**Kick-off: wearable upper-body master**

Operators of the Skybot F-850 humanoid need to steer it by moving their own arms and hands. We'll build them an upper-body suit that measures the wearer's pose, with a head display.

- **Robot:** each arm has seven joints, each finger one drive, each thumb two. Its head follows the operator's. It sends back two camera pictures, but no forces.
- **Travel, at least:** shoulder -30 to 130° forward and 0 to 90° sideways; upper-arm twist ±60°; elbow 0 to 120°; forearm twist ±70°; wrist ±40° in flexion and -15 to 25° sideways. Arm angles good to 1°.
- **Fit:** 230 to 255 mm from elbow to wrist; shoulder heights that differ by 30 mm.
- **Worn mass:** at most 4 kg. Nothing stands more than 80 mm behind the back, because operators also sit.
- **Knocks:** 20 N at the elbow against a shoulder's end of travel, or at the wrist against that of the elbow or upper-arm twist, leaves the suit usable.
- **Display:** one picture per eye. It swings up at least 70° and stays where it is left.
- **Safety:** the robot moves only while the operator allows it, and he can stop it at once, although both arms are copied and his eyes are covered. Anything that can be trodden on bears 600 N.
- **Supply:** 5 V, 3 W, from a laptop port good for 0.9 A. The tether ends in two eight-pole M12 plugs, one for data and supply, one for video. The robot's drive-enable loop is on poles 7 and 8 of the data plug.
- **Surroundings:** indoors, dry air, worn over clothing, so expect static.
- **Service:** a failed arm sensor is changed with hand tools.
- **Volume and cost:** ten a year, at most €9,000 each, with tooling written off in the first year.

We have a machine shop, an electronics bench, assembly and sewing, and the usual subcontractors for castings, mouldings, printed parts, sheet metal, composites, textiles and circuit boards.

## Design

**What has to be measured**

The robot copies directions: where the upper arm points, where the forearm points, how the hand lies. That is seven angles an arm. Inertial sensors on each limb would be lightest, but they drift by degrees in yaw, and I have 1°. So I want a linkage with a sensor on every axis.

Should it have motors? No forces come back, so they would only carry the linkage's own weight. Fourteen small geared motors at 150 g are 2.1 kg, on top of a structure of about 3 kg, and the limit is 4 kg. The arms stay passive. No axis needs a drive torque, only free bearings.

The load case is the knock. With the upper arm at its longest, the elbow lies 375 mm from the shoulder axes: 20 N x 0.375 m = 7.5 N m. The wrist lies up to 280 mm from the elbow: 5.6 N m, at the elbow's stop or, with the elbow bent, at the upper arm's twist stop.

**A chain beside the arm must change length**

An axis through the shoulder joint itself needs a curved rail round the shoulder. A twist axis through the upper arm needs a ring bearing that clears a 92 mm cuff. I put the axes where there is room instead. Shoulder flexion lies sideways in a block on the shoulder pad, abduction at the end of a short link, and both twist axes on rods outside the limb. Now the distances between axes change as the wearer moves, so three telescopes run free in each arm, with 30, 110 and 75 mm of travel. They need no sensors, since a slide doesn't change a direction.

Each telescope is a 7.94 mm rod in a 12.7 mm tube, with a PTFE-lined bush at the tube's mouth and a PTFE piston on the rod's tip. The forearm's is the critical one: fully out, the two bearings are 25 mm apart between centres. The arm's middle lies about 64 mm from the rod, so the slide locks at a friction of 25 / (2 x 64) = 0.2. PTFE has about 0.1.

A 3 mm pin through slots in both tube walls ends the travel and stops the twist. The slots are 3.06 wide and the pin bears out to 5.7 mm from the axis, so the play is 0.06 / 5.7 rad, about 0.6° in all. At 7.5 N m the pin presses with some 700 N on each flank (7.5 / 0.0107). That bruises aluminium, so the shoulder tube and rear upper tube are 7075; the other tubes are 6061.

The upper arm has a second rod and tube, 38 mm in front of the first and without slot, bush or piston. The front rod runs in an oval guide that leaves it free in pitch but touches it after 0.35° of twist, just after the slot's 0.3°, and so backs the slot up in a hard knock. In bending I count on one rod: 20 N x 241 mm from elbow to tube mouth is 4.8 N m, or 98 MPa, easy for 7075. The shoulder link's rod gets about 170 MPa at the abduction stop, which 7075 also bears.

**One joint, fourteen times**

At €9,000 and ten suits I can't design fourteen joints, so there is one cartridge in two sizes. A turned aluminium sleeve holds two ball bearings, 11 mm between centres. A stainless shaft carries a magnet on its head, and an angle chip sits 0.8 mm behind it. Reading the shaft directly avoids gear play. On the other end a square and an M4 screw hold the neighbouring link, clamped through metal only.

The stops are dogs on the sleeve's flange, running in arc slots of that link. The large dog bears on 3.4 x 2.5 mm at a radius of 11.7 mm: at 276 MPa that is about 27 N m. I estimate 20 N m for the small pair. The bearings are closer to their limit. The flexion knock tilts the small abduction pair with 7.5 / 0.011 = 680 N a bearing, roughly its static rating. At the abduction stop the shoulder link adds to the lever: 20 N x 0.505 m is 10.1 N m, or 920 N on each of the large flexion bearings, a little over their rating. Their single dog is worse: at the flexion stop it pushes sideways with 7.5 / 0.0117 = 640 N, 6 mm ahead of the front bearing, which takes about 640 x 17 / 11 = 1,000 N.

The housings round the cartridges are awkward shapes, and so are the gloves and visor: 38 different nylon pieces. Even at €3,000 a mould, that is over €11,000 a suit in the first year, more than the whole suit may cost. I have them sintered in PA12. Sintered bores aren't bearing seats, so sleeves are bonded in with 0.2 mm of room, and the rear upper tube's seat in the eye housing is reamed. Flat links are milled from 6061 bar.

**Fingers, eyes and a foot**

A sensor at every finger joint gives angles that the robot has no drive for. I use two links that arch over each finger to a cap on its tip. The cap fixes the end of the chain, so each hand shape gives one angle at the base hinge: about -72° for a flat hand, 85° for a fist. That makes one sensor a finger and two a thumb.

The display turns on cork washers at the temples, pressed by disc springs: 2 x 150 N x 7.6 mm x 0.5 gives 1.1 N m, against about 0.35 N m from the visor's weight. The head's motion sensors sit on the crown, not in the visor, so raising it doesn't turn the robot's head. A second set in the trunk gives the reference.

Hands and eyes are taken, which leaves the feet. A bought foot switch enables, and a latching mushroom button beside it stops. Their contacts lie in series in the loop to poles 7 and 8, with no software between. The stop's box has a 5 mm roof, since a heel will land on it.

On the back, a 3 mm plate with a foam pad carries a flat hub box and a height slide. Two bent tubes run from the slide to the shoulder blocks.

Every arm sensor has its own three-core lead to the hub, so a broken lead costs one axis and reads 0 V, which is no valid angle. Leads pass through slit guides with slack for full travel. The RS-485 and USB lines meet a suppressor at each plug, against static.

**Building and mending it**

Cartridges are stacked on the upright shaft and bonded into their housings. Back and harness come first, then each arm from the shoulder outward, and where a tube hides an end screw, the screw is tightened before the tube is pinned. Drive that spring pin out and the screw is open again. Gloves, head display and foot unit are built apart; leads go in last, with the covers off again, and each joint is run to both stops to store its zero. An arm sensor sits under a cap with two screws, on a plug, held by two dabs of silicone.

**Against the memo**

- Robot's joints: met, with seven axes an arm and six sensors a glove.
- Travel: met by the joints' stops, to be tested on wearers. Shoulder -45 to 150° and -25 to 110°, upper-arm twist ±70°, elbow 0 to 135°, forearm twist ±80°, wrist ±60° and -20 to 30°. At the very ends of the shoulder's travel the harness shifts too.
- 1°: to be tested; the slides' twist play alone is 0.6°, and fully out the forearm's can tilt by (0.06 + 0.2 + 0.06) / 25 rad, another 0.7°, as the piston has play in the tube and on the rod. The total along an arm, with the sensors' own error, is still to be worked out.
- Forearms: enough on paper at ±40°, but with only 3 mm to spare at each end, and forearm twist about the outside rod takes some of that; to be tested. If it takes more than 3 mm, the forearm's tube, slot and rod must be lengthened, and the wrist bar shortened, because the closed tube already ends 1 mm from the elbow's boss. The hand's middle lies 34 mm from the wrist axis, so flexion moves the slide 22 mm each way: 208 to 277 mm, within 205 to 280. At ±60° only forearms of about 235 to 250 mm fit.
- Shoulder height: enough on paper. The slide gives 40 mm. From its middle to its top, the way from each shoulder pad to its slot in the back plate grows from 66 to 80 mm, and at the bottom it is 55 mm; pads tied at a fixed length couldn't follow. So each rear strap is sewn under the pad, goes round the slot's edge and comes back to a ladder lock on the pad. Being double, it must pay out 2 x 14.3 = 29 mm, and its tail stands 43 mm out of the lock. Whether the pads lie flat at both ends of the slide is to be tested on wearers.
- Mass: estimated at 3 kg with leads; to be weighed.
- Behind the back: met, 48 mm over the clamp screws and about 57 mm over the head's free lead.
- Knocks: to be tested. I expect under 0.1° of set in the slots, and the shoulder's bearings have no margin: the flexion pair, over its rating, must become stronger or sit further apart first. The stops won't bear an arm's full strength.
- Display: met, one picture per eye, 80° of swing, friction three times the weight. The lenses are fixed 64 mm apart, which won't suit every face.
- Head following: to be tested.
- Enable and stop: met by the wired loop. 600 N underfoot: to be tested.
- Supply: 0.56 A is well within the port's 0.9 A, but the 3 W aren't shown: 2.8 W leaves 0.2 W, on estimated currents. The head takes 0.25 A and the controller 0.05 A, together 1.5 W. Arms and gloves need 0.34 A at 3.3 V. Linear regulators would draw that from the 5 V, 1.7 W, and bring the total to 3.2 W, so step-down converters on the hub board feed them: at 85% efficiency they take 0.34 x 3.3 / 0.85 = 1.3 W. The power, and the converters' ripple on the angle signals, are to be measured; below 75% efficiency the total passes 3 W, and better converters are needed.
- Tether: met, two eight-pole M12 sockets.
- Static: to be tested, once the sensor and video lines have suppressors too; the design has none there yet.
- Sensor change: met for the arms, though at shoulder abduction the upper tubes come off first, and at forearm twist the wrist bar. Finger sensors are glued and soldered, which keeps the knuckles small.
- Cost: not costed; parts, work and tooling must be added up against the €9,000 before release. Sintering without moulds, one cartridge for all arm axes, and bare angle chips instead of bought encoders serve it.

One more weak spot: past 55° of upper-arm twist the rod carrier swings over a lead guide, and the leads bend aside tightly there. The guide must move outward, clear of the carrier.

design.py (build123d, millimetres) builds the pieces and their assembly, and ends with product, the parts list, where each made piece names the folder of its shop programs. Its other words: bodies: what moves as one, the first standing still; joins: how the copies of a body hold; joints: a tree, each at 0 in the pose drawn; flexible: thin and springy; stops: copies that meet at the end of a range; cables: drawn only; order: each copy with the way it comes from, and how far; show: about six seconds of the product at work; stands: false if it is held, hung or bolted down; yearly: how many are made in a year; spec: the ratings, loads, sizes and flows of such a product; tools: tool points with their payload. Part 1 of 4:

FILE: design.py
"""Copying suit of the Skybot F-850: a passive upper-body master with two seven-axis arms, two gloves and a flip-up display.

Arm and glove pieces are drawn for the left side, arm hanging: x outward, y back, z up.
"""

import math
from collections import namedtuple
from contextlib import contextmanager
from functools import cache
from itertools import accumulate, pairwise

from build123d import *


# ---------------------------------------------------------------- pose and travel
# finger, thumb: the bend of the wearer's three joints, from the hand outward. spread: from index to little finger.
POSE = {
    "Left": dict(flexion=17, link=133, abduction=29, upper=212, rotation=44, elbow=84, fore=185, pronation=-2, bend=19, deviation=10,
                 finger=(3, 14, 6), spread=(-8, -2, 3, 5), swing=35, thumb=(15, 14, 4)),
    "Right": dict(flexion=-8, link=124, abduction=9, upper=187, rotation=36, elbow=83, fore=182, pronation=39, bend=14, deviation=8,
                  finger=(3, 2, 2), spread=(-9, 0, 8, 15), swing=26, thumb=(2, 7, 3)),
}
RANGE = dict(flexion=(-45, 150), link=(108, 138), abduction=(-25, 110), upper=(150, 260), rotation=(-70, 70), elbow=(0, 135), fore=(150, 225),
             pronation=(-80, 80), bend=(-60, 60), deviation=(-20, 30), swing=(0, 90), visor=(0, 80),
             finger=(-85, 95), thumb=(-85, 50), arch=(25, 140), tip=(-65, 95))  # the last four are the hinges of a digit's links
SPREAD = dict(index=(-12, 0), middle=(-4, 4), ring=(0, 12), little=(0, 18))  # at 0 the fingers close side by side
LOWEST = 953.8  # heights are those of a standing wearer; the product is lowered by this much
VISOR_UP, BAND_TILT = 45, 13  # the headband lies flatter than the raised visor
HEAD_AT, HEAD_YAW, HEAD_ROLL, VISOR_PITCH = (-18, -190, 1702), -12, 8, 27  # the middle of the visor's front

# ---------------------------------------------------------------- joint cartridge: z is its axis, z = 0 the housing's face, the lead leaves toward +y
Size = namedtuple("Size", "name bore outer sleeve housing square spacer screw_r dogs dog dog_arc dog_r")
LARGE = Size("Large", 10, 19, 21.5, 30, 7, 12.5, 11.5, 1, 3.4, 44, 11.7)  # bearings 6800
SMALL = Size("Small", 8, 16, 18, 24, 6, 10.4, 9.3, 2, 2.6, 12, 9.2)  # bearings 688
BEARING_W, BEARING_GAP, SPACER_L, SPACER_PLAY, LIP, WAVE_H = 5, 6, 2.5, 0.1, 1.1, 0.9
FRONT_BEARING = -(LIP + WAVE_H + BEARING_W)
SLEEVE_L = -FRONT_BEARING + BEARING_GAP + BEARING_W
FLANGE_T, FLANGE_FLAT, LEAD_IN = 2, 0.25, 0.3  # the flange's flats stand this far outside the sleeve
SHAFT_HEAD, SHAFT_STEP, SHAFT_TAP, JOURNAL_END, SQUARE_END = 3.5, 0.5, 9, 0.3, 5.1
SQUARE_CORNER, SQUARE_PLAY, END_THREAD, END_PITCH, END_WASHER = 1.5, 0.03, 4, 0.7, (4.3, 12, 1)
MAGNET_D, MAGNET_H, MAGNET_POCKET = 6, 2.5, 6.1
AIR_GAP, CHIP_H, BOARD_T = 0.8, 1, 1.0
HOUSING_L = SLEEVE_L + SHAFT_HEAD + AIR_GAP + CHIP_H + BOARD_T
ENCODER_D, ENCODER_W = 17, 12.8
CAP_L, CAP_WEB, CAP_DOME, PLUG_H, CAP_FLARE = 5, 2, 4, 3.5, 2.5
LUG_GAP, LUG_T, LUG_BLEND = 0.5, 5, 7
LUG_TOP = LUG_GAP + LUG_T
DOG_H, SLOT_DEEP, STOP_PLAY = 3, 2.8, 0.3
BOND = 0.2  # on the diameter of a bonded seat in a sintered piece
PILOT, SCREW_CLEAR, SCREW_HEAD = 1.7, 2.5, 4.7  # for 2.2 mm thread-forming screws
POST_PILOT, POST_WASHER = 2.3, (3.2, 9, 0.8)  # for 2.9 mm ones

# ---------------------------------------------------------------- arm
SHOULDER_AT, SHOULDER_SWEEP = (110, -4, 1500), 10  # the face of the first cartridge
BLOCK_X, BLOCK_DEEP, BLOCK_HIGH = (-14, 21), 39, 36
FIN_AT, FIN_X = (8, 36), (-12.5, -3.5)
TUBE_D, TUBE_WALL, YOKE_WALL, ROD_D = 12.7, 1.5, 2, 7.938
TUBE_BORE = TUBE_D - 2 * TUBE_WALL
TUBE_SOCKET, TUBE_SEAT, ROD_BOSS, ROD_HOLE = 17, 12.73, 15, 7.97  # reamed: a tube slips into its seat, a rod is bonded into its hole, and both are pinned
BUSH, PISTON = (8, 10, 8), (8, 9.5, 8)  # bore, outside, length: the two PTFE bearings of a telescope, at the tube's mouth and the rod's tip
CROSS_PIN, SLIDE_PIN, SLIDE_PIN_L, SLIDE_HOLE, SLIDE_SLOT = 2.5, 3, 12, 2.98, 3.06
LUG_FLOOR, LUG_L, TUBE_PIN = 7, 23, 3.5  # tube socket on a shaft; a tube's cross pin, from its end
PISTON_HOME = 17  # the piston's middle in a closed telescope, from the face of the lug's cartridge
LINK_TUBE_L, FORE_TUBE_L, ROD_PIN = 77, 114, 5.5
EYE_SHANK, EYE_FLOOR, EYE_L, EYE_STEP, EYE_WASHER = 12, 13, 23, 9, (15, 4.3, 2, 0.6)  # washer: diameter, bore, thickness, chamfer
EYE_FACE = LUG_GAP + EYE_SHANK / 2
TUBE_PITCH, FRONT_Y, SEATS_Y, SEATS_Z = 38, 9.5, 4, (-32, -13)  # the upper tubes and their block, from the abduction axis
TUBE_Y, REAR_Y = FRONT_Y + TUBE_PITCH / 2, FRONT_Y + TUBE_PITCH
FRONT_TOP, REAR_TOP, UPPER_MOUTH, FRONT_TIP = -14.5, 14, -134, -20  # the rear tube runs up behind the eye, for the stroke
FRONT_PIN_L, FRONT_PIN_BOSS = 22, 8  # the front tube's pin takes the upper arm's twist into the housing
BRIDGE_DEEP, BRIDGE_FLOOR, BRIDGE_GUIDE = 7, 4, (8.4, 9.6)
CARRIER_W, CARRIER_T, CARRIER_GAP = 13, 11, 9
ELBOW_FLOOR, ELBOW_BOSS = 13, 28
BAR_IN, BAR_W, BAR_SCREW_X, BAR_SCREW_Z, BAR_CHEEK = 17, 20, 6.5, (9, 20), (2.5, 3)  # the bars lie in channels of the collars, 17 from their axes
ARM_BAR_L, WRIST_BAR_L, WRIST_OFFSET, CROSS_FACE = 115, 55, 26, 10
WRIST_CRANK = 15  # brings the bend axis within 34 of the hand's middle: 60 degrees each way take 59 of the forearm's slide
GUIDE_BORE, GUIDE_D, COLLAR_GUIDE, CLIP_GUIDE, CLIP_L = 8.5, 12.5, 19.5, 13, 12
COLLAR_EYE_TOP, COLLAR_EYE_END = -10, -16  # the rod carrier swings over the eye, and the leads bend aside in the room between them
LINK_CLIP_L, LINK_CLIP_TURN, EYE_SLIT = 28, 55, 2
CUFF_W, CUFF_T, UPPER_CUFF_AT, FORE_CUFF_AT, FORE_CUFF_IN = 32, 2, 48, 49, 23
UPPER_CUFF, FORE_CUFF = (92, 92), (84, 82)
FUNNEL_MOUTH, FUNNEL_END = 14.4, 13.4  # the cuff carrier's bore: the forearm's tube leaves it and runs in again on every stroke
CLAMP_PLATE, CLAMP_PITCH, CLAMP_SPACER = (32, 12), 22, 5
SHEET_T, PLATE_T = 3.04, 4.76

# ---------------------------------------------------------------- glove: x toward the thumb, y along the fingers, z out of the back of the hand
GLOVE_DROP = 21.5  # the finger pivots lie this far inside the forearm's rod
SHELL_OUTLINE = [(-31, 22), (-50, 86), (-45, 96), (-12, 109), (14, 114), (46, 105), (51, 84), (51, 55), (29, 56), (19, 38), (28, 20), (24, 13), (-14, 13)]
SHELL_TOP, SHELL_WALL, PLATE_TOP, HAND_PLATE_T = 9.5, 2, -7, 3.5
SHELL_SCREWS = [(-17, 85), (1, 88), (21, 86), (41, 66), (-25, 28)]
BLISTER_X, BLISTER_Y, BLISTER_R, BLISTER_SINK = -19, (33, 72), 10.5, 1
BRACKET_L, BRACKET_BOSS, BRACKET_SCREWS, BRACKET_NUT = 26, 9, [(-5.5, 18), (5.5, 18)], -6.2
FINGERS = dict(index=(37, 97), middle=(13, 104), ring=(-11, 99), little=(-35, 88))  # the posts that the knuckles spread about
SWING_AT = (31, 38)
WIRE_POST, WIRE_EYE, WIRE_SLEEVE = (14.5, 52, 4), (4.2, -10, 3.6), (3, 5)  # on the plate, and on a finger's knuckle; diameter and length
THUMB_AT, THUMB_SPLAY = (18, 44), 22  # the thumb's pivot on its arm
FINGER_W, FINGER_INNER, HUB_W, HUB_R, HEAD_R, FINGER_PLAY = 22, 15, 6, 4, 6.5, 0.3
PIN_TIGHT, PIN_FREE = 2, 2.3  # for grooved pins, which go in dry: their middle third, 2.15 over the ridges, grips, and their ends run
# A digit's links arch over the wearer's finger and hold the length that it needs to close. The cap fixes the chain's end, so each hand shape
# gives one angle at the base hinge, where the sensor is: -72 for a flat hand, 0 for a hook, 52 with the knuckle alone at 90, 85 for a fist.
BASE_LINK, MIDDLE_LINK, SHORT_BASE, SHORT_MIDDLE, KNEE = 46, 62, 40, 52, (0.39, 20)  # pin to pin; the knee: its share of the way, and its rise
Cap = namedtuple("Cap", "name loop width radius")  # radius: that of the digit under it
FINGER_CAP, THUMB_CAP = Cap("Tip link", "Finger loop", 21, 9), Cap("Thumb tip", "Thumb loop", 25, 10.5)
TIP_START, TIP_LINK, TIP_SKIN, TIP_UNDER, TIP_BACK, TIP_SLOT = 8, 38, -7, -11, 6, (2.5, 18)  # from the cap's pin, which lies 6 behind the last joint
LOOP_Y, LOOP_W, LOOP_Z = 22, 12, -4.8
Digit = namedtuple("Digit", "short cap joint bones")  # the wearer's first joint, from the base pivot, and his first two bones
LONG_FINGER, LITTLE_FINGER, THUMB = Digit(False, FINGER_CAP, (-18, -25), (45, 26)), Digit(True, FINGER_CAP, (-16, -25), (36, 20)), Digit(True, THUMB_CAP, (-10, -25), (38, 28))
FORK_X, KNUCKLE_H, KNUCKLE_W, FINGER_REACH, THUMB_REACH = (-8, 4.7), 6, 11, 17, 13  # reach: from the post to the pivot
POST_D, POST_SQUARE, POST_PLAY, PEG_D, PEG_L, PEG_R = 7, 6, 0.3, 3.6, 2.2, 8
RING_MAGNET_X, FINGER_WIRE_Y, FINGER_BOARD_X, FINGER_BOARD, POD_X = 5, -7, 9.6, (-10.5, 4.5, 10), (8.3, 12.9)  # board: from, to, height
GLOVE_BOARD_AT, GLOVE_BOARD, GLOVE_SCREWS = (-8, 53, -4.5), (40, 38), (17, 16)
LINER_Y, LINER, LINER_TAPE_Y, PALM_STRAP_W, PALM_TAPE_L = (-22, 80), (82, 33), 40, 20, 40

# ---------------------------------------------------------------- harness and back
PAD_X, PAD_W, PAD_T, PAD_TOP, PAD_KNEE = 112, 55, 4, 1480, -14
PAD_SLOPES, PAD_RUNS = (44, 66), (74, 30)
FOOT_T, FOOT_L, FOOT_SCREWS = 3, 21, 14.5
WEB_W, WEB_T, STRAP_RING = 25, 1, (42, 14, 3.7)
CHEST_Y, CHEST_Z, CHEST_HALF, BUCKLE_X = -111, 1301, 120, -54
SIDE_AT, SIDE_SLANT = (100, 1298), 32
BACK_Y = 126  # the middle of the back plate
BACK_OUTLINE = [(78, 1197), (78, 1272), (111, 1326), (55, 1395), (34, 1430)]
BACK_WINDOW, HUB_WINDOW = [(24, 1298), (68, 1298), (85, 1326), (24, 1398)], (124, 58)  # they leave a spine and a rim
REAR_AT, REAR_SLANT, REAR_SLOT, SIDE_SLOT, SLOT_W = (118, 1408), 40, 66, -14, 5
BACK_PAD, BACK_PAD_Z = (116, 200, 10), 1318
GUIDE, GUIDE_Z, CHANNEL_DEEP, GUIDE_SCREWS, KNOB_PITCH = (40, 80, 13), 1385, 3, (16, 30), 36
SLIDE_W, CHANNEL_W, SLIDE_L, HEIGHT_TRAVEL, GUIDE_CORNER, YOKE_CORNER = 24, 24.3, 165, 40, 3, 4
YOKE_CLAMP, YOKE_SCREWS, YOKE_SQUEEZE, YOKE_BEND, YOKE_FLOOR, YOKE_PIN = (70, 32, 15.5), (25, 10), 0.3, 32, 20, 12
HUB, HUB_Z, HUB_WALL, HUB_FLOOR, LID_T = (150, 96, 28), 1248, 2, 3, 2
HUB_SCREWS, LID_SCREWS = (48, 39), (69.5, 42.5)
HUB_BOARD, HUB_BOARD_AT, HUB_HOLES = (128, 48), (0, 4, 6), [(x, y) for x in (-60, 60) for y in (-20, 9)]
GROMMET_X, PORT_Z, SOCKET_X, GLAND_X, GLAND_HOLE = 32, 15.5, 18, -48, 12.2
BACK_FACE = BACK_Y + SHEET_T / 2
SLIDE_FACE = BACK_FACE + GUIDE[2] - CHANNEL_DEEP + PLATE_T
YOKE_Y = SLIDE_FACE + TUBE_D / 2

# ---------------------------------------------------------------- foot unit: the foot comes from -y
FOOT_UNIT_AT = (28, 295)
PEDAL, PEDAL_BASE, PEDAL_SCREWS, PEDAL_HINGE, PEDAL_SWING, PEDAL_GLAND, PEDAL_TAIL = (60, 80, 28), (60, 104, 3), (23, 46), (0, 33, 20), 5.2, (0, 32, 10), 34
TRAY_T, STOP_BOX, STOP_AT, STOP_WALL, STOP_SCREWS, STOP_PORT_Z = 6, (46, 46, 43), (-58, 29), 2, 18.5, 11
STOP_HOLE, STOP_NUT, STOP_RISE, STOP_TRAVEL, STOP_DEEP = 16.2, (20, 4), 27, 4, 28
STOP_ROOF = 5  # it bears the wearer's weight on the button

# ---------------------------------------------------------------- head display: origin at the middle of the visor's front, y toward the face
VISOR_LEVELS = [(-46, 85, 2), (-26, 90, 0), (8, 92, 0), (39, 89, 3), (55, 85, 7), (61, 77, 15)]  # z, half width, set-back of the front
VISOR_WALL, VISOR_PIVOT, VISOR_ARM_X, VISOR_ARM_R = 2.4, (165, 12), 94, 21
EAR_X, EAR_Y, EAR_WALL = (86, 99), (66, 104), 3  # the ear plates flare out of the visor's sides
SEAM_Y, SEAM_FLAT, SEAM_SLANT = 49, 14, 17
GRIP_W, GRIP_TOP, GRIP_DEEP = 84, -29, 6
BROW_ROOM = [(0, 108), (45, 98), (70, 81), (85, 63), (VISOR_ARM_X, 46)]  # x and radius about the pivot
VISOR_SCREWS, VISOR_SCREW_Y = [(x, z) for x in (-60, 60) for z in (-37, 41)], 58
LENS_X, LENS_Z, LENS_Y, LENS_D, DISPLAY, DISPLAY_Y = 32, -2, 50.5, 34, (44, 44, 5), 14  # the lenses focus at 1.2 m
HEAD_BOARD, HEAD_HOLES = (56, 28), [(-24.5, 9), (24.5, 9)]
TRACKER, TRACKER_AT, TRACKER_WALL, TRACKER_POST, TRACKER_SCREW = (62, 34, 13), (0, 31, 93), 2, 4, 33  # the head board's box, on the crown
BAND, BAND_W, BAND_T, BAND_PAD, BAND_SCREW_Y, MOUNT_T, MOUNT_HIGH = (170, 200), 28, 2, 2, 25, 3, 98  # 166 clear across the head
MOUNT_IN = BAND[0] / 2 + BAND_PAD
FRICTION_D, FRICTION_T, VISOR_SEAT, NUT_SEAT = 22, 1, 96.4, 91
DISC_SPRINGS, DISC_FREE, DISC_FITTED = 6, 0.6, 0.5  # in series, pressed 0.6 in all: the cork may settle 0.4 before the visor sinks
VISOR_PIN, VISOR_PIN_L, VISOR_PIN_DEEP, VISOR_STOP_R = 4, 10, 5, 15
LEAD_D, BUS_D, WIRE_D, FOOT_LEAD_D, PINCH = 2.2, 3, 1.4, 5, 0.4  # encoder leads, bus leads, inside wires; a slot that grips a lead is this much narrower
HEAD_LEAD_AT, LEAD_SLEEVE = (80.5, 70, 28), 8
HEAD_LEAD_HOLE = 7.4  # in the hub: it squeezes the split sleeve onto the lead
HEAD_LEAD_BOW = 80  # to each side behind the back: slack to look down, and to lift the display off
TIE_R, TIE_W = BUS_D / 2 + LEAD_D, 4.8  # a tie closes round a bus lead and a ring of encoder leads

UP = (Align.CENTER, Align.CENTER, Align.MIN)
CUT = Mode.SUBTRACT
X, Y, Z = Vector(1, 0, 0), Vector(0, 1, 0), Vector(0, 0, 1)


# ================================================================ helpers
def rod(d, start, end, mode=Mode.ADD):
    """A round bar, or a hole, between two points of the piece being built."""
    way = Vector(end) - Vector(start)
    with Locations(Plane(Vector(start), z_dir=way).location):
        Cylinder(d / 2, way.length, align=UP, mode=mode)


def disc(d, z0, z1, mode=Mode.ADD):
    rod(d, (0, 0, z0), (0, 0, z1), mode)


def slab(x, y, z, mode=Mode.ADD):
    """A box from its three pairs of limits."""
    with Locations((sum(x) / 2, sum(y) / 2, sum(z) / 2)):
        Box(abs(x[1] - x[0]), abs(y[1] - y[0]), abs(z[1] - z[0]), mode=mode)


def mouth(d, at, into, size=0.5):
    """The lead-in chamfer of a hole."""
    with Locations(Plane(Vector(at), z_dir=into).location):
        Cone(d / 2 + size, d / 2, size, align=UP, mode=CUT)


def both(half):
    return (-half, half)


def corners(x, y):
    return [(a * x, b * y) for a in (-1, 1) for b in (-1, 1)]


def polar(r, degrees):
    return Vector(r * math.cos(math.radians(degrees)), r * math.sin(math.radians(degrees)))


def axes(origin, z, y):
    """A frame from its origin and two of its axes."""
    return Plane(Vector(origin), Vector(y).cross(Vector(z)), z).location


def outline(points, mode=Mode.ADD):
    """A polygon of the sketch being built, whichever way round its points run."""
    points = [tuple(Vector(p))[:2] for p in points]
    area = sum(a[0] * b[1] - b[0] * a[1] for a, b in pairwise(points + points[:1]))
    return Polygon(*(points if area > 0 else points[::-1]), align=None, mode=mode)


def turned(profile):
    """A round piece from its (radius, z) outline."""
    with BuildPart() as part:
        with BuildSketch(Plane.XZ):
            outline(profile)
        revolve(axis=Axis.Z)
    return part.part


def ring(bore, d, height):
    return turned([(bore / 2, 0), (d / 2, 0), (d / 2, height), (bore / 2, height)])


def right_hand(part):
    return mirror(part, Plane.YZ)


def middle(axis):
    return sum(RANGE[axis]) / 2


def travel(axis):
    return RANGE[axis][1] - RANGE[axis][0]


# ================================================================ joint cartridge
def stop_arc(radius, sweep):
    """The angle between the end centres of a slot in which a round pin travels through sweep."""
    return sweep - 2 * math.degrees(STOP_PLAY / radius)


def arc_band(radius, angle, width):
    """A curved band with round ends; its middle lies on -y."""
    with BuildSketch() as band:
        SlotArc(Edge.make_three_point_arc(*(polar(radius, 270 + a) for a in (-angle / 2, 0, angle / 2))), width)
    return band.sketch


def dog_bands(size, angle, width):
    """A band on the circle of each stop dog."""
    with BuildSketch() as bands:
        with PolarLocations(0, size.dogs):
            add(arc_band(size.dog_r, angle, width))
    return bands.sketch


def flange_d(size):
    return 2 * size.dog_r + size.dog


def flange_plan(size, play=0.0):
    """Its flats clock the dogs in the housing; a single dog has a third flat opposite."""
    flat = size.sleeve / 2 + FLANGE_FLAT + play / 2
    with BuildSketch() as plan:
        Circle((flange_d(size) + play) / 2)
        with Locations((0, flat if size.dogs == 1 else size.housing)):
            Rectangle(2 * flat, 2 * size.housing, align=(Align.CENTER, Align.MAX), mode=Mode.INTERSECT)
    return plan.sketch


@cache
def cartridge_room(size):
    """What a housing leaves free: flange pocket, sleeve seat, board pocket and screw pilots."""
    with BuildPart() as room:
        extrude(flange_plan(size, BOND), amount=FLANGE_T, dir=-Z)
        disc(size.sleeve + BOND, -SLEEVE_L - BOND, 0)
        disc(size.outer - 1.6, -SLEEVE_L - SHAFT_HEAD - 0.6, -SLEEVE_L)
        disc(ENCODER_W - 1, -HOUSING_L, -SLEEVE_L)
        with BuildSketch(Plane.XY.offset(-HOUSING_L)):
            Circle(ENCODER_D / 2 + 0.15)
            Rectangle(ENCODER_W + 0.3, 2 * ENCODER_D, mode=Mode.INTERSECT)
        extrude(amount=BOARD_T)
        for x in both(size.screw_r):
            rod(PILOT, (x, 0, -HOUSING_L), (x, 0, -HOUSING_L + 5.5))
    return room.part


@cache
def lug_room(size, sweep, through=False):
    """What a lug leaves free: the shaft's square, and the arc slots of the stop dogs, in the middle of their travel."""
    slots = dog_bands(size, stop_arc(size.dog_r, sweep) + size.dog_arc, size.dog + 2 * STOP_PLAY)
    with BuildPart() as room:
        with BuildSketch(Plane.XY.offset(LUG_GAP)):
            RectangleRounded(size.square + SQUARE_PLAY, size.square + SQUARE_PLAY, SQUARE_CORNER)
        extrude(amount=LUG_T)
        extrude(Pos(0, 0, LUG_GAP) * slots, amount=LUG_T if through else SLOT_DEEP, dir=Z)
    return room.part


def sleeve(size):
    """Seat of both bearings, with the stop dogs on its flange: the stop's torque goes into the housing over the whole bonded length."""
    outer, seat, lip, rim = size.sleeve / 2, size.outer / 2, size.outer / 2 - 1, flange_d(size) / 2
    with BuildPart() as part:
        add(turned([(lip, 0), (rim, 0), (rim, -FLANGE_T), (outer, -FLANGE_T), (outer, LEAD_IN - SLEEVE_L), (outer - LEAD_IN, -SLEEVE_L),
                    (seat + LEAD_IN, -SLEEVE_L), (seat, LEAD_IN - SLEEVE_L), (seat, -LIP), (lip, -LIP)]))
        extrude(flange_plan(size), amount=SLEEVE_L, dir=-Z, mode=Mode.INTERSECT)
        extrude(dog_bands(size, size.dog_arc, size.dog), amount=DOG_H, dir=Z)
    return part.part


def make_large_sleeve():
    return sleeve(LARGE)


def make_small_sleeve():
    return sleeve(SMALL)


def shaft_profile(size):
    """From the tapped end back: a cone that leads into the lug, a chamfer that leads into the bearings, the journal, a shoulder and the head."""
    journal, head, tip, corner = size.bore / 2, size.bore / 2 + 1.7, size.square / 2 - LEAD_IN, size.bore / 2 - LEAD_IN
    return [(tip, SQUARE_END), (corner, SQUARE_END + tip - corner), (corner, JOURNAL_END), (journal, JOURNAL_END - LEAD_IN), (journal, -SLEEVE_L),
            (size.spacer / 2, -SLEEVE_L), (size.spacer / 2, -SLEEVE_L - SHAFT_STEP), (head, -SLEEVE_L - SHAFT_STEP), (head, -SLEEVE_L - SHAFT_HEAD)]


def shaft_square(size):
    with BuildSketch() as sketch:
        RectangleRounded(size.square, size.square, SQUARE_CORNER)
    return sketch.sketch


def shaft(size):
    """Non-magnetic shaft: magnet head, two bearing seats on one journal, and a tapped square for the lug."""
    back = -SLEEVE_L - SHAFT_HEAD
    with BuildPart() as part:
        add(turned([(0, SQUARE_END), *shaft_profile(size), (0, back)]))
        with BuildSketch(Plane.XY.offset(JOURNAL_END)):
            Circle(size.bore)
            add(shaft_square(size), mode=CUT)
        extrude(amount=SQUARE_END, mode=CUT)
        disc(END_THREAD, SQUARE_END - SHAFT_TAP, SQUARE_END, CUT)
        disc(END_THREAD - END_PITCH, SQUARE_END - SHAFT_TAP - 3 * END_PITCH, SQUARE_END, CUT)
        disc(MAGNET_POCKET, back, back + MAGNET_H, CUT)
    return part.part


def make_large_shaft():
    return shaft(LARGE)


def make_small_shaft():
    return shaft(SMALL)


def spacer(size, length):
    return ring(size.bore + SPACER_PLAY, size.spacer, length)


def make_large_spacer():
    return spacer(LARGE, SPACER_L)


def make_small_spacer():
    return spacer(SMALL, SPACER_L)


def make_large_distance_ring():
    return spacer(LARGE, BEARING_GAP)


def make_small_distance_ring():
    return spacer(SMALL, BEARING_GAP)


def cap(size, dome=0):
    """Covers the encoder board and houses its plug."""
    back, rim, grip = -HOUSING_L - CAP_L, size.housing / 2, (LEAD_D - PINCH) / 2
    with BuildPart() as part:
        disc(size.housing, back, -HOUSING_L)
        if dome:
            with BuildSketch(Plane.XZ):
                with Locations((0, back)):
                    Ellipse(rim, dome)
                    Rectangle(size.housing, dome, align=(Align.MIN, Align.MAX), mode=Mode.INTERSECT)
            revolve(axis=Axis.Z)
        else:
            fillet(part.edges().sort_by(Axis.Z)[0], 1.8)
        slab(both(4.5), (-5, 7), (-HOUSING_L - PLUG_H, -HOUSING_L), CUT)
        with BuildSketch(Plane.XY.offset(-HOUSING_L - PLUG_H)):  # grips the lead, and lets it bend over a radius on its way out
            with Locations((0, rim - CAP_FLARE)):
                Rectangle(2 * (grip + CAP_FLARE), rim, align=(Align.CENTER, Align.MIN))
            Rectangle(2 * grip, rim, align=(Align.CENTER, Align.MIN))
            with Locations(*((x, rim - CAP_FLARE) for x in both(grip + CAP_FLARE))):
                Circle(CAP_FLARE, mode=CUT)
        extrude(amount=PLUG_H, mode=CUT)
        for x in both(size.screw_r):
            rod(SCREW_CLEAR, (x, 0, back), (x, 0, -HOUSING_L), CUT)
        with BuildSketch(Plane.XY.offset(-HOUSING_L - CAP_WEB)):
            with PolarLocations(size.screw_r + 3, 2):
                SlotCenterToCenter(6, SCREW_HEAD)
        extrude(amount=-CAP_L - dome, mode=CUT)
    return part.part


def make_large_cap():
    return cap(LARGE, CAP_DOME)


def make_collar_cap():
    return cap(LARGE)


def make_small_cap():
    return cap(SMALL)


def make_encoder_board():
    with BuildPart() as part:
        with BuildSketch():
            Circle(ENCODER_D / 2)
            Rectangle(ENCODER_W, 2 * ENCODER_D, mode=Mode.INTERSECT)
        extrude(amount=BOARD_T)
    return part.part


def make_eye_washer():
    d, bore, thick, edge = EYE_WASHER
    return turned([(bore / 2, 0), (d / 2, 0), (d / 2, thick - edge), (d / 2 - edge, thick), (bore / 2, thick)])


# ================================================================ arm
# Each cartridge's frame in the link that carries its housing.
BAR_FACE = -(BAR_IN - LUG_GAP)
SEAT = dict(flexion=Rot(-middle("flexion"), 0, 0) * axes((0, 0, 0), X, Z), abduction=Rot(0, middle("abduction"), 0) * axes((0, EYE_FACE, 0), -Y, -X),
            rotation=axes((0, 0, 0), Z, X), elbow=axes((BAR_FACE, 0, 0), -X, Z), pronation=axes((0, 0, 0), Z, Y),
            bend=axes((0, BAR_FACE, 0), -Y, Z), deviation=Rot(middle("deviation"), 0, 0) * axes((-CROSS_FACE, 0, 0), -X, Y))
FOOT = Pos(PAD_X, PAD_KNEE, PAD_TOP) * Rot(PAD_SLOPES[0], 0, 0) * Pos(0, -FOOT_SCREWS, PAD_T / 2)  # the block's foot on the pad, between its screws


def rod_socket(d, floor, mouth_at, pin_way):
    """Blind seat of an inner rod, and the hole of its cross pin."""
    floor, way = Vector(floor), (Vector(mouth_at) - Vector(floor)).normalized()
    rod(d, floor, mouth_at, CUT)
    mouth(d, mouth_at, -way)
    rod(CROSS_PIN, floor + way * ROD_PIN - pin_way * 20, floor + way * ROD_PIN + pin_way * 20, CUT)


def cable_eye(y, z0, z1):
    """Its slit lets a lead be pressed in or out with its plugs on"""
    rod(GUIDE_D, (0, y, z0), (0, y, z1))
    rod(GUIDE_BORE, (0, y, z0), (0, y, z1), CUT)
    slab(both(EYE_SLIT / 2), (y, y + GUIDE_D), (z0, z1), CUT)


def make_left_shoulder_block():
    foot, yoke_x = Pos(*SHOULDER_AT).inverse() * FOOT, PAD_X - SHOULDER_AT[0]
    with BuildPart() as body:
        slab(BLOCK_X, both(BLOCK_DEEP / 2), both(BLOCK_HIGH / 2))
        fillet(body.edges().filter_by(Axis.X).group_by(Axis.Z)[-1], 7)
        fillet(body.faces().sort_by(Axis.X)[-1].edges().sort_by(Axis.Z)[1:], 1.5)
        slab((BLOCK_X[0] + 4, BLOCK_X[1] - 4), (-BLOCK_DEEP, 2.2 - BLOCK_DEEP / 2), (-14, 3), CUT)  # recessed front
        rod(LARGE.housing, (-HOUSING_L, 0, 0), (0, 0, 0))
        rod(CROSS_PIN + 1, (LUG_FLOOR + TUBE_PIN, 0, -BLOCK_HIGH), (LUG_FLOOR + TUBE_PIN, 0, BLOCK_HIGH), CUT)  # with the arm level, a punch reaches the lug's pin
        for x in FIN_X:  # twin fin that leads the cables
            with BuildSketch(Plane.YZ.offset(x)):
                outline([(FIN_AT[0] - 13, BLOCK_HIGH / 2 - 6), (FIN_AT[0] + 10, BLOCK_HIGH / 2 - 6), (FIN_AT[0] + 7, FIN_AT[1]), (FIN_AT[0] - 7, FIN_AT[1])])
                with Locations(FIN_AT):
                    Circle(7)
                    Circle(GUIDE_BORE / 2, mode=CUT)
                    Rectangle(GUIDE_D, EYE_SLIT, align=(Align.MIN, Align.CENTER), mode=CUT)
            extrude(amount=1.5, both=True)
    with BuildPart() as part:
        add(Rot(0, 0, SHOULDER_SWEEP) * body.part)
        with BuildSketch(Plane(foot)):
            with Locations((0, FOOT_SCREWS - FOOT_L / 2 + 1)):
                RectangleRounded(BLOCK_X[1] - BLOCK_X[0] - 1, FOOT_L + 2, 3)
            with Locations((-CLAMP_PITCH / 2, 0), (CLAMP_PITCH / 2, 0)):
                Circle(1.7, mode=CUT)
        extrude(amount=FOOT_T)
        rod(TUBE_SOCKET + 2, (yoke_x, 12, 0), (yoke_x, YOKE_FLOOR + 22, 0))  # socket of the yoke tube
        rod(TUBE_D + BOND, (yoke_x, YOKE_FLOOR, 0), (yoke_x, YOKE_FLOOR + 22, 0), CUT)
        mouth(TUBE_D + BOND, (yoke_x, YOKE_FLOOR + 22, 0), -Y)
        rod(CROSS_PIN, (yoke_x, YOKE_FLOOR + YOKE_PIN, -10), (yoke_x, YOKE_FLOOR + YOKE_PIN, 10), CUT)
        with Locations(Rot(0, 0, SHOULDER_SWEEP) * SEAT["flexion"]):
            disc(LARGE.housing + 1.2, 0, BLOCK_X[1] + 1, CUT)  # the lug turns inside the block
            add(cartridge_room(LARGE), mode=CUT)
    return part.part


def make_right_shoulder_block():
    return right_hand(make_left_shoulder_block())


def tube_lug(sweep):
    """Carries an outer tube in line with its shaft. With the tube's spring pin driven out, the end screw is open to a key."""
    with BuildPart() as part:
        disc(LARGE.housing, LUG_GAP, LUG_TOP)
        disc(TUBE_SOCKET, LUG_TOP, LUG_L)
        chamfer(part.edges().sort_by(Axis.Z)[-1], 0.5)
        add(lug_room(LARGE, sweep), mode=CUT)
        disc(END_WASHER[1] + 0.3, LUG_TOP, LUG_L, CUT)
        disc(TUBE_SEAT, LUG_FLOOR, LUG_L, CUT)
        mouth(TUBE_SEAT, (0, 0, LUG_L), -Z)
        rod(CROSS_PIN, (-10, 0, LUG_FLOOR + TUBE_PIN), (10, 0, LUG_FLOOR + TUBE_PIN), CUT)
    return part.part


def make_shoulder_lug():
    return tube_lug(travel("flexion"))


def make_forearm_lug():
    return tube_lug(travel("pronation"))


# The telescopes run free and carry no sensor: the robot copies the directions of the limbs, which a slide doesn't change.
# Pulled right out, bush and piston are still 33, 29 and 25 apart; a push at the cuff would lock them from a friction of 0.2, and PTFE has 0.1.
# Link tube and rear tube are 7075, like the rods: at the stops of flexion and rotation, the slide pin puts the arm's torque into the flanks of their slots.
Tube = namedtuple("Tube", "length slot pinned")  # slot: the two ends of the slide pin's travel, from the fixed end
SLOT_START, REAR_START = PISTON_HOME - LUG_FLOOR, PISTON[2] / 2 + 1
LINK_TUBE = Tube(LINK_TUBE_L, (SLOT_START, SLOT_START + travel("link")), True)
FORE_TUBE = Tube(FORE_TUBE_L, (SLOT_START, SLOT_START + travel("fore")), True)
REAR_TUBE = Tube(REAR_TOP - UPPER_MOUTH, (REAR_START, REAR_START + travel("upper")), False)
FRONT_TUBE = Tube(FRONT_TOP - UPPER_MOUTH, None, True)
Rod = namedtuple("Rod", "length stop")  # stop: from the rod's fixed end to its slide pin
LINK_ROD, FORE_ROD, UPPER_ROD = (Rod(stop + PISTON[2] / 2, stop) for stop in (
    RANGE["link"][0] - EYE_FLOOR - PISTON_HOME, RANGE["fore"][0] - ELBOW_FLOOR - PISTON_HOME, RANGE["upper"][0] - LUG_GAP + REAR_TOP - REAR_START))
FRONT_ROD = Rod(RANGE["upper"][0] - LUG_GAP + FRONT_TIP, None)


def slide_slot(ends):
    with BuildSketch() as sketch:
        with Locations((0, sum(ends) / 2)):
            SlotOverall(ends[1] - ends[0] + SLIDE_PIN, SLIDE_SLOT, rotation=90)
    return sketch.sketch


def outer_tube(tube):
    with BuildPart() as part:
        add(ring(TUBE_BORE, TUBE_D, tube.length))
        if tube.pinned:
            rod(CROSS_PIN, (-TUBE_D, 0, TUBE_PIN), (TUBE_D, 0, TUBE_PIN), CUT)
        if tube.slot:  # both walls guide the slide pin, which keeps the rod's twist to 0.6 degrees, and end its travel
            extrude(Plane.XZ * slide_slot(tube.slot), amount=TUBE_D, both=True, mode=CUT)
            disc(BUSH[1], tube.length - BUSH[2], tube.length, CUT)
            mouth(BUSH[1], (0, 0, tube.length), -Z, LEAD_IN)
    return part.part


def make_link_tube():
    return outer_tube(LINK_TUBE)


def make_forearm_tube():
    return outer_tube(FORE_TUBE)


def make_rear_tube():
    return outer_tube(REAR_TUBE)


def make_front_tube():
    return outer_tube(FRONT_TUBE)


def inner_rod(sizes):
    with BuildPart() as part:
        disc(ROD_D, 0, sizes.length)
        chamfer(part.edges().filter_by(GeomType.CIRCLE), 0.5)
        rod(CROSS_PIN, (-ROD_D, 0, ROD_PIN), (ROD_D, 0, ROD_PIN), CUT)
        if sizes.stop:
            rod(SLIDE_HOLE, (0, -ROD_D, sizes.stop), (0, ROD_D, sizes.stop), CUT)
    return part.part


def make_link_rod():
    return inner_rod(LINK_ROD)


def make_upper_rod():
    return inner_rod(UPPER_ROD)


def make_front_rod():
    return inner_rod(FRONT_ROD)


def make_forearm_rod():
    return inner_rod(FORE_ROD)


def make_slide_piston():
    """Sits on the rod's tip, held by the slide pin"""
    with BuildPart() as part:
        add(ring(*PISTON))
        rod(SLIDE_PIN + 0.1, (0, -TUBE_D, PISTON[2] / 2), (0, TUBE_D, PISTON[2] / 2), CUT)
    return part.part


def make_eye():
    """End of the shoulder link: the lug of the abduction axis, with a shank for the rod along +y."""
    with BuildPart() as part:
        with BuildSketch(Plane.XY.offset(LUG_GAP)) as plan:
            Circle(SMALL.housing / 2)
            Rectangle(EYE_SHANK, EYE_L, align=(Align.CENTER, Align.MIN))
            fillet(plan.vertices().filter_by(lambda v: 0 < v.Y < EYE_FLOOR), LUG_BLEND)
            fillet(plan.vertices().group_by(Axis.Y)[-1], 1)
        extrude(amount=EYE_SHANK)
        slab(both(SMALL.housing), (-SMALL.housing, EYE_STEP), (LUG_TOP, 20), CUT)
        add(lug_room(SMALL, travel("abduction")), mode=CUT)
        rod_socket(ROD_HOLE, (0, EYE_FLOOR, EYE_FACE), (0, EYE_L, EYE_FACE), Z)
    return part.part


def tube_pair(width):
    """Plan round both upper tubes."""
    with BuildSketch() as plan:
        with Locations((0, TUBE_Y)):
            SlotCenterToCenter(TUBE_PITCH, width, rotation=90)
    return plan.sketch


def make_left_eye_housing():
    """Abduction housing, with the seats of both upper tubes. The rear seat is reamed; the front one is open, and shows its tube."""
    low, high = SEATS_Z
    pin_ends = [(x, FRONT_Y, FRONT_TOP - TUBE_PIN) for x in both(FRONT_PIN_L / 2)]
    with BuildPart() as part:
        with Locations(SEAT["abduction"]):
            disc(SMALL.housing, -HOUSING_L, 0)
        slab(both(TUBE_SOCKET / 2), (EYE_FACE, EYE_FACE + HOUSING_L), (high - 1, -6))
        extrude(Pos(0, 0, low) * tube_pair(TUBE_SOCKET), amount=high - low)
        rod(FRONT_PIN_BOSS, *pin_ends)
        slab(both(TUBE_SOCKET), (-10, SEATS_Y), SEATS_Z, CUT)
        for y, top in ((FRONT_Y, FRONT_TOP), (REAR_Y, high)):
            rod(TUBE_SEAT, (0, y, low), (0, y, top), CUT)
            mouth(TUBE_SEAT, (0, y, low), Z)
        rod(CROSS_PIN, *pin_ends, CUT)
        with Locations(SEAT["abduction"]):
            add(cartridge_room(SMALL), mode=CUT)
    return part.part


def make_right_eye_housing():
    return right_hand(make_left_eye_housing())


def make_tube_bridge():
    """Ties the mouths of the upper tubes, at z = 0. It is bonded on while they stand in their seats."""
    with BuildPart() as part:
        extrude(Pos(0, 0, -BRIDGE_FLOOR) * tube_pair(TUBE_SOCKET - 1), amount=BRIDGE_FLOOR + BRIDGE_DEEP)
        for y in (FRONT_Y, REAR_Y):
            rod(TUBE_D + BOND, (0, y, 0), (0, y, BRIDGE_DEEP), CUT)
            mouth(TUBE_D + BOND, (0, y, BRIDGE_DEEP), -Z)
        with BuildSketch():
            with Locations((0, FRONT_Y)):
                SlotOverall(*BRIDGE_GUIDE[::-1], rotation=90)
            with Locations((0, REAR_Y)):
                Circle(BRIDGE_GUIDE[1] / 2)
        extrude(amount=-BRIDGE_FLOOR, mode=CUT)
        chamfer(part.edges().group_by(Axis.Z)[0], 0.5)
    return part.part


def clip(length, saddle=False):
    """A cable eye for a tube; as a saddle it is open on the far side."""
    with BuildPart() as part:
        with BuildSketch():
            Circle(TUBE_SOCKET / 2 + 0.5)
            with Locations((0, CLIP_GUIDE)):
                Circle(GUIDE_D / 2)
            with Locations((0, CLIP_GUIDE / 2)):
                Rectangle(GUIDE_D - 1, CLIP_GUIDE)
            Circle((TUBE_D + BOND) / 2, mode=CUT)
            with Locations((0, CLIP_GUIDE)):
                Circle(GUIDE_BORE / 2, mode=CUT)
        extrude(amount=length)
        chamfer(part.edges().group_by(Axis.Z)[0] + part.edges().group_by(Axis.Z)[-1], 0.5)
        slab(both(EYE_SLIT / 2), (CLIP_GUIDE, CLIP_GUIDE + GUIDE_D), (0, length), CUT)
        if saddle:
            slab(both(TUBE_SOCKET), (-TUBE_SOCKET, -1), (0, length), CUT)
    return part.part


def make_cable_clip():
    return clip(CLIP_L)


def make_link_clip():
    return clip(LINK_CLIP_L, saddle=True)


def make_rod_carrier():
    """Lug of the upper-arm rotation, with the seats of both upper rods."""
    top = LUG_GAP + CARRIER_T
    with BuildPart() as part:
        with BuildSketch(Plane.XY.offset(LUG_GAP)) as plan:
            Circle(LARGE.housing / 2)
            SlotCenterToCenter(TUBE_PITCH, CARRIER_W)
            fillet(plan.vertices().filter_by(lambda v: abs(v.X) < LARGE.housing / 2), LUG_BLEND)
        extrude(amount=CARRIER_T)
        slab(both(CARRIER_GAP), both(LARGE.housing), (LUG_TOP, top), CUT)
        add(lug_room(LARGE, travel("rotation")), mode=CUT)
        for x in both(TUBE_PITCH / 2):
            rod_socket(ROD_HOLE, (x, 0, LUG_GAP), (x, 0, top), Y)
    return part.part


COLLAR_HOLES = [(x, -z) for x in both(BAR_SCREW_X) for z in BAR_SCREW_Z]


def make_collar():
    """Housing of the upper-arm and of the forearm rotation: a channel for the bar on one side, a cable eye on the other."""
    cheek, high = BAR_CHEEK
    with BuildPart() as part:
        with BuildSketch(Plane.XY.offset(-HOUSING_L)):
            Circle(LARGE.housing / 2)
            RectangleRounded(BAR_W + 2 * cheek, BAR_IN + high, 1, align=(Align.CENTER, Align.MAX))
        extrude(amount=HOUSING_L)
        slab(both(BAR_W / 2 + 0.15), (-BAR_IN - high, -BAR_IN), (-HOUSING_L, -4), CUT)
        cable_eye(COLLAR_GUIDE, COLLAR_EYE_END, COLLAR_EYE_TOP)
        add(cartridge_room(LARGE), mode=CUT)
        for x, z in COLLAR_HOLES:
            rod(4, (x, -BAR_IN, z), (x, 4 - BAR_IN, z), CUT)  # heat-set insert M3
            rod(3.2, (x, -BAR_IN, z), (x, 5.6 - BAR_IN, z), CUT)
    return part.part


def bar_outline(size, length, crank=0):
    """In the bar's plane: origin on the collar's face, the next axis at (crank, -length)."""
    knee, end = Vector(0, -HOUSING_L - 2), Vector(crank, -length)
    with BuildSketch() as sketch:
        with Locations((0, -4)):
            Rectangle(BAR_W, -knee.Y - 4, align=(Align.CENTER, Align.MAX))
        SlotCenterPoint((knee + end) / 2, end, BAR_W)
        with Locations(end):
            Circle(size.housing / 2 + 1)
        fillet(sketch.vertices().filter_by(lambda v: abs((Vector(v) - end).length - size.housing / 2 - 1) < 0.01 and (Vector(v) - knee).length < (end - knee).length), 8)
        if crank:
            fillet(sketch.vertices().filter_by(lambda v: abs(v.X - math.copysign(BAR_W / 2, crank)) < 0.01 and knee.Y < v.Y < -10), 8)
        fillet(sketch.vertices().group_by(Axis.Y)[-1], 2)
    return sketch.sketch


def make_arm_bar():
    """Flat link from the upper collar to the elbow, where it is the lug. It lies in y and z, and is turned over for the right arm."""
    with BuildPart() as part:
        extrude(Plane.YZ * bar_outline(LARGE, ARM_BAR_L), amount=LUG_T / 2, both=True)
        with Locations(Plane.YZ.location * Pos(0, -ARM_BAR_L, -LUG_GAP - LUG_T / 2) * Rot(0, 0, -middle("elbow"))):
            add(lug_room(LARGE, travel("elbow"), through=True), mode=CUT)
        for y, z in COLLAR_HOLES + [(0, -UPPER_CUFF_AT + z) for z in both(CLAMP_PITCH / 2)]:
            rod(3.4, (-LUG_T, y, z), (LUG_T, y, z), CUT)
    return part.part


def make_left_wrist_bar():
    """Cranked link from the forearm's collar to the bend axis, which is its z."""
    with BuildPart() as part:
        collar = Pos(WRIST_CRANK, WRIST_BAR_L, LUG_GAP)
        extrude(collar * bar_outline(SMALL, WRIST_BAR_L, -WRIST_CRANK), amount=LUG_T, dir=Z)
        with Locations(collar):
            for at in COLLAR_HOLES:
                rod(3.4, (*at, 0), (*at, LUG_T), CUT)
        add(lug_room(SMALL, travel("bend")), mode=CUT)
    return part.part


def make_right_wrist_bar():
    return right_hand(make_left_wrist_bar())


def make_elbow_housing():
    with BuildPart() as part:
        disc(LARGE.housing, -HOUSING_L, 0)
        chamfer(part.edges().sort_by(Axis.Z)[-1], 0.4)
        rod(ROD_BOSS, (0, -10, BAR_FACE), (0, -ELBOW_BOSS, BAR_FACE))
        chamfer(part.edges().sort_by(Axis.Y)[0], 0.5)
        add(cartridge_room(LARGE), mode=CUT)
        rod_socket(ROD_D + BOND, (0, -ELBOW_FLOOR, BAR_FACE), (0, -ELBOW_BOSS, BAR_FACE), Z)
    return part.part


def make_cuff_carrier():
    """A sleeve that the forearm's tube slides through (z), with a pad for the cuff toward -y and a cable eye toward +y.
    It stops on the end of the elbow's boss, and the rod's cross pin clocks it."""
    low, step, pin, top = 4 - CUFF_W / 2, FORE_CUFF_AT - ELBOW_BOSS, FORE_CUFF_AT - ELBOW_FLOOR - ROD_PIN, FORE_CUFF_AT - LARGE.housing / 2 - 0.3
    with BuildPart() as part:
        disc(TUBE_SOCKET, low, step)
        disc(ROD_BOSS + 4, step - 2, top)
        slab(both(5), (-FORE_CUFF_IN, 0), (low, step + 4))
        slab(both(CLAMP_PLATE[0] / 2), (-FORE_CUFF_IN, LUG_T - FORE_CUFF_IN), both(-low))
        cable_eye(CLIP_GUIDE, -6, 6)
        with Locations((0, 0, low)):
            Cone(FUNNEL_MOUTH / 2, FUNNEL_END / 2, step - low, align=UP, mode=CUT)
        mouth(FUNNEL_MOUTH, (0, 0, low), Z, LEAD_IN)
        disc(ROD_BOSS + BOND, step, top, CUT)
        mouth(ROD_BOSS + BOND, (0, 0, top), -Z)
        rod(CROSS_PIN, (0, -ROD_BOSS, pin), (0, ROD_BOSS, pin), CUT)
        for x in both(CLAMP_PITCH / 2):
            rod(3.4, (x, -FORE_CUFF_IN, 0), (x, 0, 0), CUT)
            rod(6.2, (x, LUG_T - FORE_CUFF_IN, 0), (x, 10, 0), CUT)
    return part.part


def make_left_wrist_cross():
    """The housings of wrist flexion and deviation in one piece."""
    seats, face = (SEAT["bend"], Pos(WRIST_CRANK, 0, -WRIST_OFFSET) * SEAT["deviation"]), WRIST_CRANK - CROSS_FACE
    with BuildPart() as part:
        with BuildSketch(Plane.XZ):
            outline([(0, 0), polar(SMALL.housing / 2 - 0.5, 30), (face + 17, -16), (face + 17, -WRIST_OFFSET), (face + 1, -WRIST_OFFSET), (face + 1, -10)])
        extrude(amount=7, both=True)
        with Locations(*seats):
            disc(SMALL.housing, -HOUSING_L, 0)
            add(cartridge_room(SMALL), mode=CUT)
    return part.part


def make_right_wrist_cross():
    return right_hand(make_left_wrist_cross())


GLOVE = axes((-GLOVE_DROP, 0, 0), X, -Z)  # the glove's frame in the hand's link
BRACKET_Z = GLOVE_DROP - CROSS_FACE - LUG_TOP  # the bracket's underside


def make_wrist_bracket():
    """Lug of the deviation axis, bolted through the hand plate; drawn in the glove's frame."""
    with BuildPart() as part:
        with BuildSketch(Plane.XY.offset(BRACKET_Z)) as plan:
            Circle(SMALL.housing / 2)
            Rectangle(SMALL.housing, BRACKET_L, align=(Align.CENTER, Align.MIN))
            fillet(plan.vertices().group_by(Axis.Y)[-1], 2.5)
        extrude(amount=LUG_T)
        with Locations(axes((0, 0, BRACKET_Z + LUG_TOP), -Z, -X)):
            add(lug_room(SMALL, travel("deviation")), mode=CUT)
        for x, y in BRACKET_SCREWS:
            rod(3.4, (x, y, 0), (x, y, 20), CUT)
    return part.part

def clamp_plate_blank():
    with BuildSketch() as sketch:
        RectangleRounded(*CLAMP_PLATE, 4)
    return sketch.sketch


def make_clamp_plate():
    """Tapped backing plate under a pad or cuff"""
    with BuildPart() as part:
        extrude(clamp_plate_blank(), amount=SHEET_T)
        for x in both(CLAMP_PITCH / 2):
            rod(3, (x, 0, 0), (x, 0, SHEET_T), CUT)
    return part.part


# ================================================================ glove
def knuckle_frame(finger, spread):
    """Its origin is the base pivot."""
    return Pos(*FINGERS[finger], 0) * Rot(0, 0, spread) * Pos(0, FINGER_REACH, 0)


SWING_FRAME = Pos(*SWING_AT, 0) * Rot(0, 0, -90)
THUMB_FRAME = Pos(*THUMB_AT, 0) * Rot(0, 0, 90 - THUMB_SPLAY)  # on the thumb arm
PLATE_UNDER = PLATE_TOP - HAND_PLATE_T


def link_lengths(digit):
    return (SHORT_BASE, SHORT_MIDDLE) if digit.short else (BASE_LINK, MIDDLE_LINK)


def follow(digit, bends):
    """The angles of a digit's three hinges when the wearer's three joints are bent so far."""
    (first, second, last), (base, arch) = accumulate(bends), link_lengths(digit)
    pin = Vector(digit.joint) + polar(digit.bones[0], -first) + polar(digit.bones[1], -second) + polar(-TIP_BACK, -last) + polar(digit.cap.radius - TIP_SKIN, 90 - last)

    def between(a, b, opposite):
        return math.degrees(math.acos((a * a + b * b - opposite * opposite) / (2 * a * b)))

    rise = round(math.degrees(math.atan2(-pin.Y, pin.X)) - between(base, pin.length, arch))
    fold = round(180 - between(base, arch, pin.length))
    return rise, fold, last - rise - fold


@cache
def hinge_room(width, low, high):
    """What a link's hub and shank sweep through, bent down from +y by low to high: the two flat sides are its stops."""
    with BuildPart() as room:
        with BuildSketch(Plane.YZ):
            Circle(HUB_R + FINGER_PLAY)
            outline([(0, 0), *(polar(20, -low - (high - low) * k / 4) for k in range(5))])
            with Locations(Rot(0, 0, -low), Rot(0, 0, -high)):
                Rectangle(20, 2 * HUB_R, align=(Align.MIN, Align.CENTER))
        extrude(amount=width / 2 + FINGER_PLAY, both=True)
    return room.part


def knuckle(limits, reach):
    """Fork of a digit's first link, with a pod for its sensor board and a foot that goes over a post of the plate."""
    (y0, y1, high), foot = FINGER_BOARD, PLATE_TOP + KNUCKLE_H
    with BuildPart() as part:
        with BuildSketch(Plane.YZ.offset(FORK_X[0])):
            Circle(HEAD_R)
            outline([(-8.2, PLATE_TOP), (-2, PLATE_TOP), (0, 0), (-2, HEAD_R), (-6, HEAD_R), (-8.2, 2)])
        extrude(amount=FORK_X[1] - FORK_X[0])
        with BuildSketch(Plane.XY.offset(PLATE_TOP)):
            with Locations((0, -5)):
                RectangleRounded(KNUCKLE_W, reach - 5 + KNUCKLE_W / 2, 3.5, align=(Align.CENTER, Align.MAX))
        extrude(amount=KNUCKLE_H)
        slab((0, POD_X[1]), (y0 - 1.3, -HUB_R - 0.8), (PLATE_TOP, -high / 2))
        with BuildSketch(Plane.YZ.offset(POD_X[0])):
            with Locations((y1, PLATE_TOP)):
                RectangleRounded(y1 - y0 + 1.3, HEAD_R - PLATE_TOP, 1.5, align=(Align.MAX, Align.MIN))
        extrude(amount=POD_X[1] - POD_X[0])
        slab((FINGER_BOARD_X - 0.1, FINGER_BOARD_X + BOARD_T + 0.1), (y0, y1), both(high / 2), CUT)
        slab((POD_X[0], POD_X[1] - 1.2), (y0 + 0.5, y1), both(high / 2 - 0.5), CUT)  # room for the chip and the solder joints
        add(hinge_room(HUB_W, *limits), mode=CUT)
        rod(PIN_FREE, (FORK_X[0], 0, 0), (FORK_X[1], 0, 0), CUT)
        if reach == FINGER_REACH:  # it turns on a round post, as far as its peg runs in the plate's slot
            rod(KNUCKLE_W - 3.5, (0, -reach - PEG_R, PLATE_TOP), (0, -reach - PEG_R, PLATE_TOP + 4))
            slab(both(KNUCKLE_W / 2 - 2), (-reach - PEG_R, -reach), (PLATE_TOP, PLATE_TOP + 4))
            rod(PEG_D, (0, -reach - PEG_R, PLATE_TOP - PEG_L), (0, -reach - PEG_R, PLATE_TOP))
            rod(POST_D + POST_PLAY, (0, -reach, PLATE_TOP), (0, -reach, foot), CUT)
            mouth(POST_D + POST_PLAY, (0, -reach, PLATE_TOP), Z)
            with Locations(WIRE_EYE):  # its sleeve keeps pull and bending off the board's solder joints
                rod(WIRE_SLEEVE[0] + 2.4, (-2, 0, 0), (2, 0, 0))
                slab(both(2), (0, 3), (-3.5, 0.5))
                rod(WIRE_SLEEVE[0] + 0.1, (-2, 0, 0), (2, 0, 0), CUT)
        else:
            half = (POST_SQUARE + POST_PLAY) / 2
            slab(both(half), (-reach - half, half - reach), (PLATE_TOP, foot), CUT)
    return part.part


def make_finger_knuckle():
    return knuckle(RANGE["finger"], FINGER_REACH)


def make_thumb_knuckle():
    return knuckle(RANGE["thumb"], THUMB_REACH)


def make_swing_knuckle():
    return knuckle(RANGE["swing"], THUMB_REACH)


def square_post():
    """Under a thumb or swing knuckle. It is lower than the foot, which the screw clamps."""
    with BuildPart() as post:
        slab(both(POST_SQUARE / 2), [y - THUMB_REACH for y in both(POST_SQUARE / 2)], (PLATE_TOP, PLATE_TOP + KNUCKLE_H - POST_PLAY))
        chamfer(post.edges().group_by(Axis.Z)[-1], 0.5)
    return post.part


def round_post():
    """Under a finger's knuckle. It is higher than the foot, which turns under the washer."""
    with BuildPart() as post:
        disc(POST_D, PLATE_TOP, PLATE_TOP + KNUCKLE_H + POST_PLAY)
    return post.part


def post_pilot(y=0):
    rod(POST_PILOT, (0, y, PLATE_UNDER), (0, y, 0), CUT)


def base_link(length):
    """A neck in the knuckle's fork, then two rails with a tie between them."""
    neck = HEAD_R + 1.5
    start, end = neck + 5, length - HEAD_R
    with BuildPart() as part:
        with BuildSketch(Plane.YZ):
            with Locations((length / 2, 0)):
                SlotCenterToCenter(length, 2 * HUB_R)
        extrude(amount=FINGER_INNER / 2, both=True)
        with BuildSketch():
            half = [(HUB_W / 2, -HEAD_R), (HUB_W / 2, neck), (FINGER_INNER / 2 + 1, neck + 4), (FINGER_INNER / 2 + 1, length + HEAD_R)]
            outline(half + [(-x, y) for x, y in half[::-1]])
            with Locations((0, (start + end) / 2)):
                RectangleRounded(FINGER_INNER - 6, end - start, 2.5, mode=CUT)
        extrude(amount=HEAD_R, both=True, mode=Mode.INTERSECT)
        for y in (0, length):
            rod(PIN_TIGHT, (-FINGER_W, y, 0), (FINGER_W, y, 0), CUT)
    return part.part


def make_base_link():
    return base_link(BASE_LINK)


def make_short_base_link():
    return base_link(SHORT_BASE)


def middle_link(length):
    """A hook that clears the wearer's bent finger: a window in each leg, a barrel at the knee, and at each end a hood that is its neighbour's fork and stop."""
    rear, knee, front = Vector(0, 0), Vector(KNEE[0] * length, KNEE[1]), Vector(length, 0)
    low, high = RANGE["arch"]
    with BuildPart() as part:
        with BuildSketch(Plane.YZ):
            for end, deep in ((rear, 2 * HEAD_R - 2), (front, 2 * HUB_R)):
                SlotCenterPoint((knee + end) / 2, end, deep)
            with Locations(rear, knee, front):
                Circle(HEAD_R)
        extrude(amount=FINGER_W / 2, both=True)
        chamfer(part.edges().group_by(Axis.X)[0] + part.edges().group_by(Axis.X)[-1], 0.6)
        for end in (rear, front):
            leg = Vector(0, *tuple(end - knee)[:2])
            with BuildSketch(Plane(Vector(0, *tuple(knee)[:2]) + leg / 2, X, X.cross(leg))):
                RectangleRounded(FINGER_INNER + 2 * FINGER_PLAY, leg.length - 2 * HEAD_R - 1, 4)
            extrude(amount=HEAD_R, both=True, mode=CUT)
        add(hinge_room(FINGER_INNER, 180 - high, 180 - low), mode=CUT)
        with Locations((0, length, 0)):
            add(hinge_room(FINGER_INNER, *RANGE["tip"]), mode=CUT)
        for y in (0, length):
            rod(PIN_FREE, (-FINGER_W, y, 0), (FINGER_W, y, 0), CUT)
    return part.part


def make_middle_link():
    return middle_link(MIDDLE_LINK)


def make_short_middle_link():
    return middle_link(SHORT_MIDDLE)
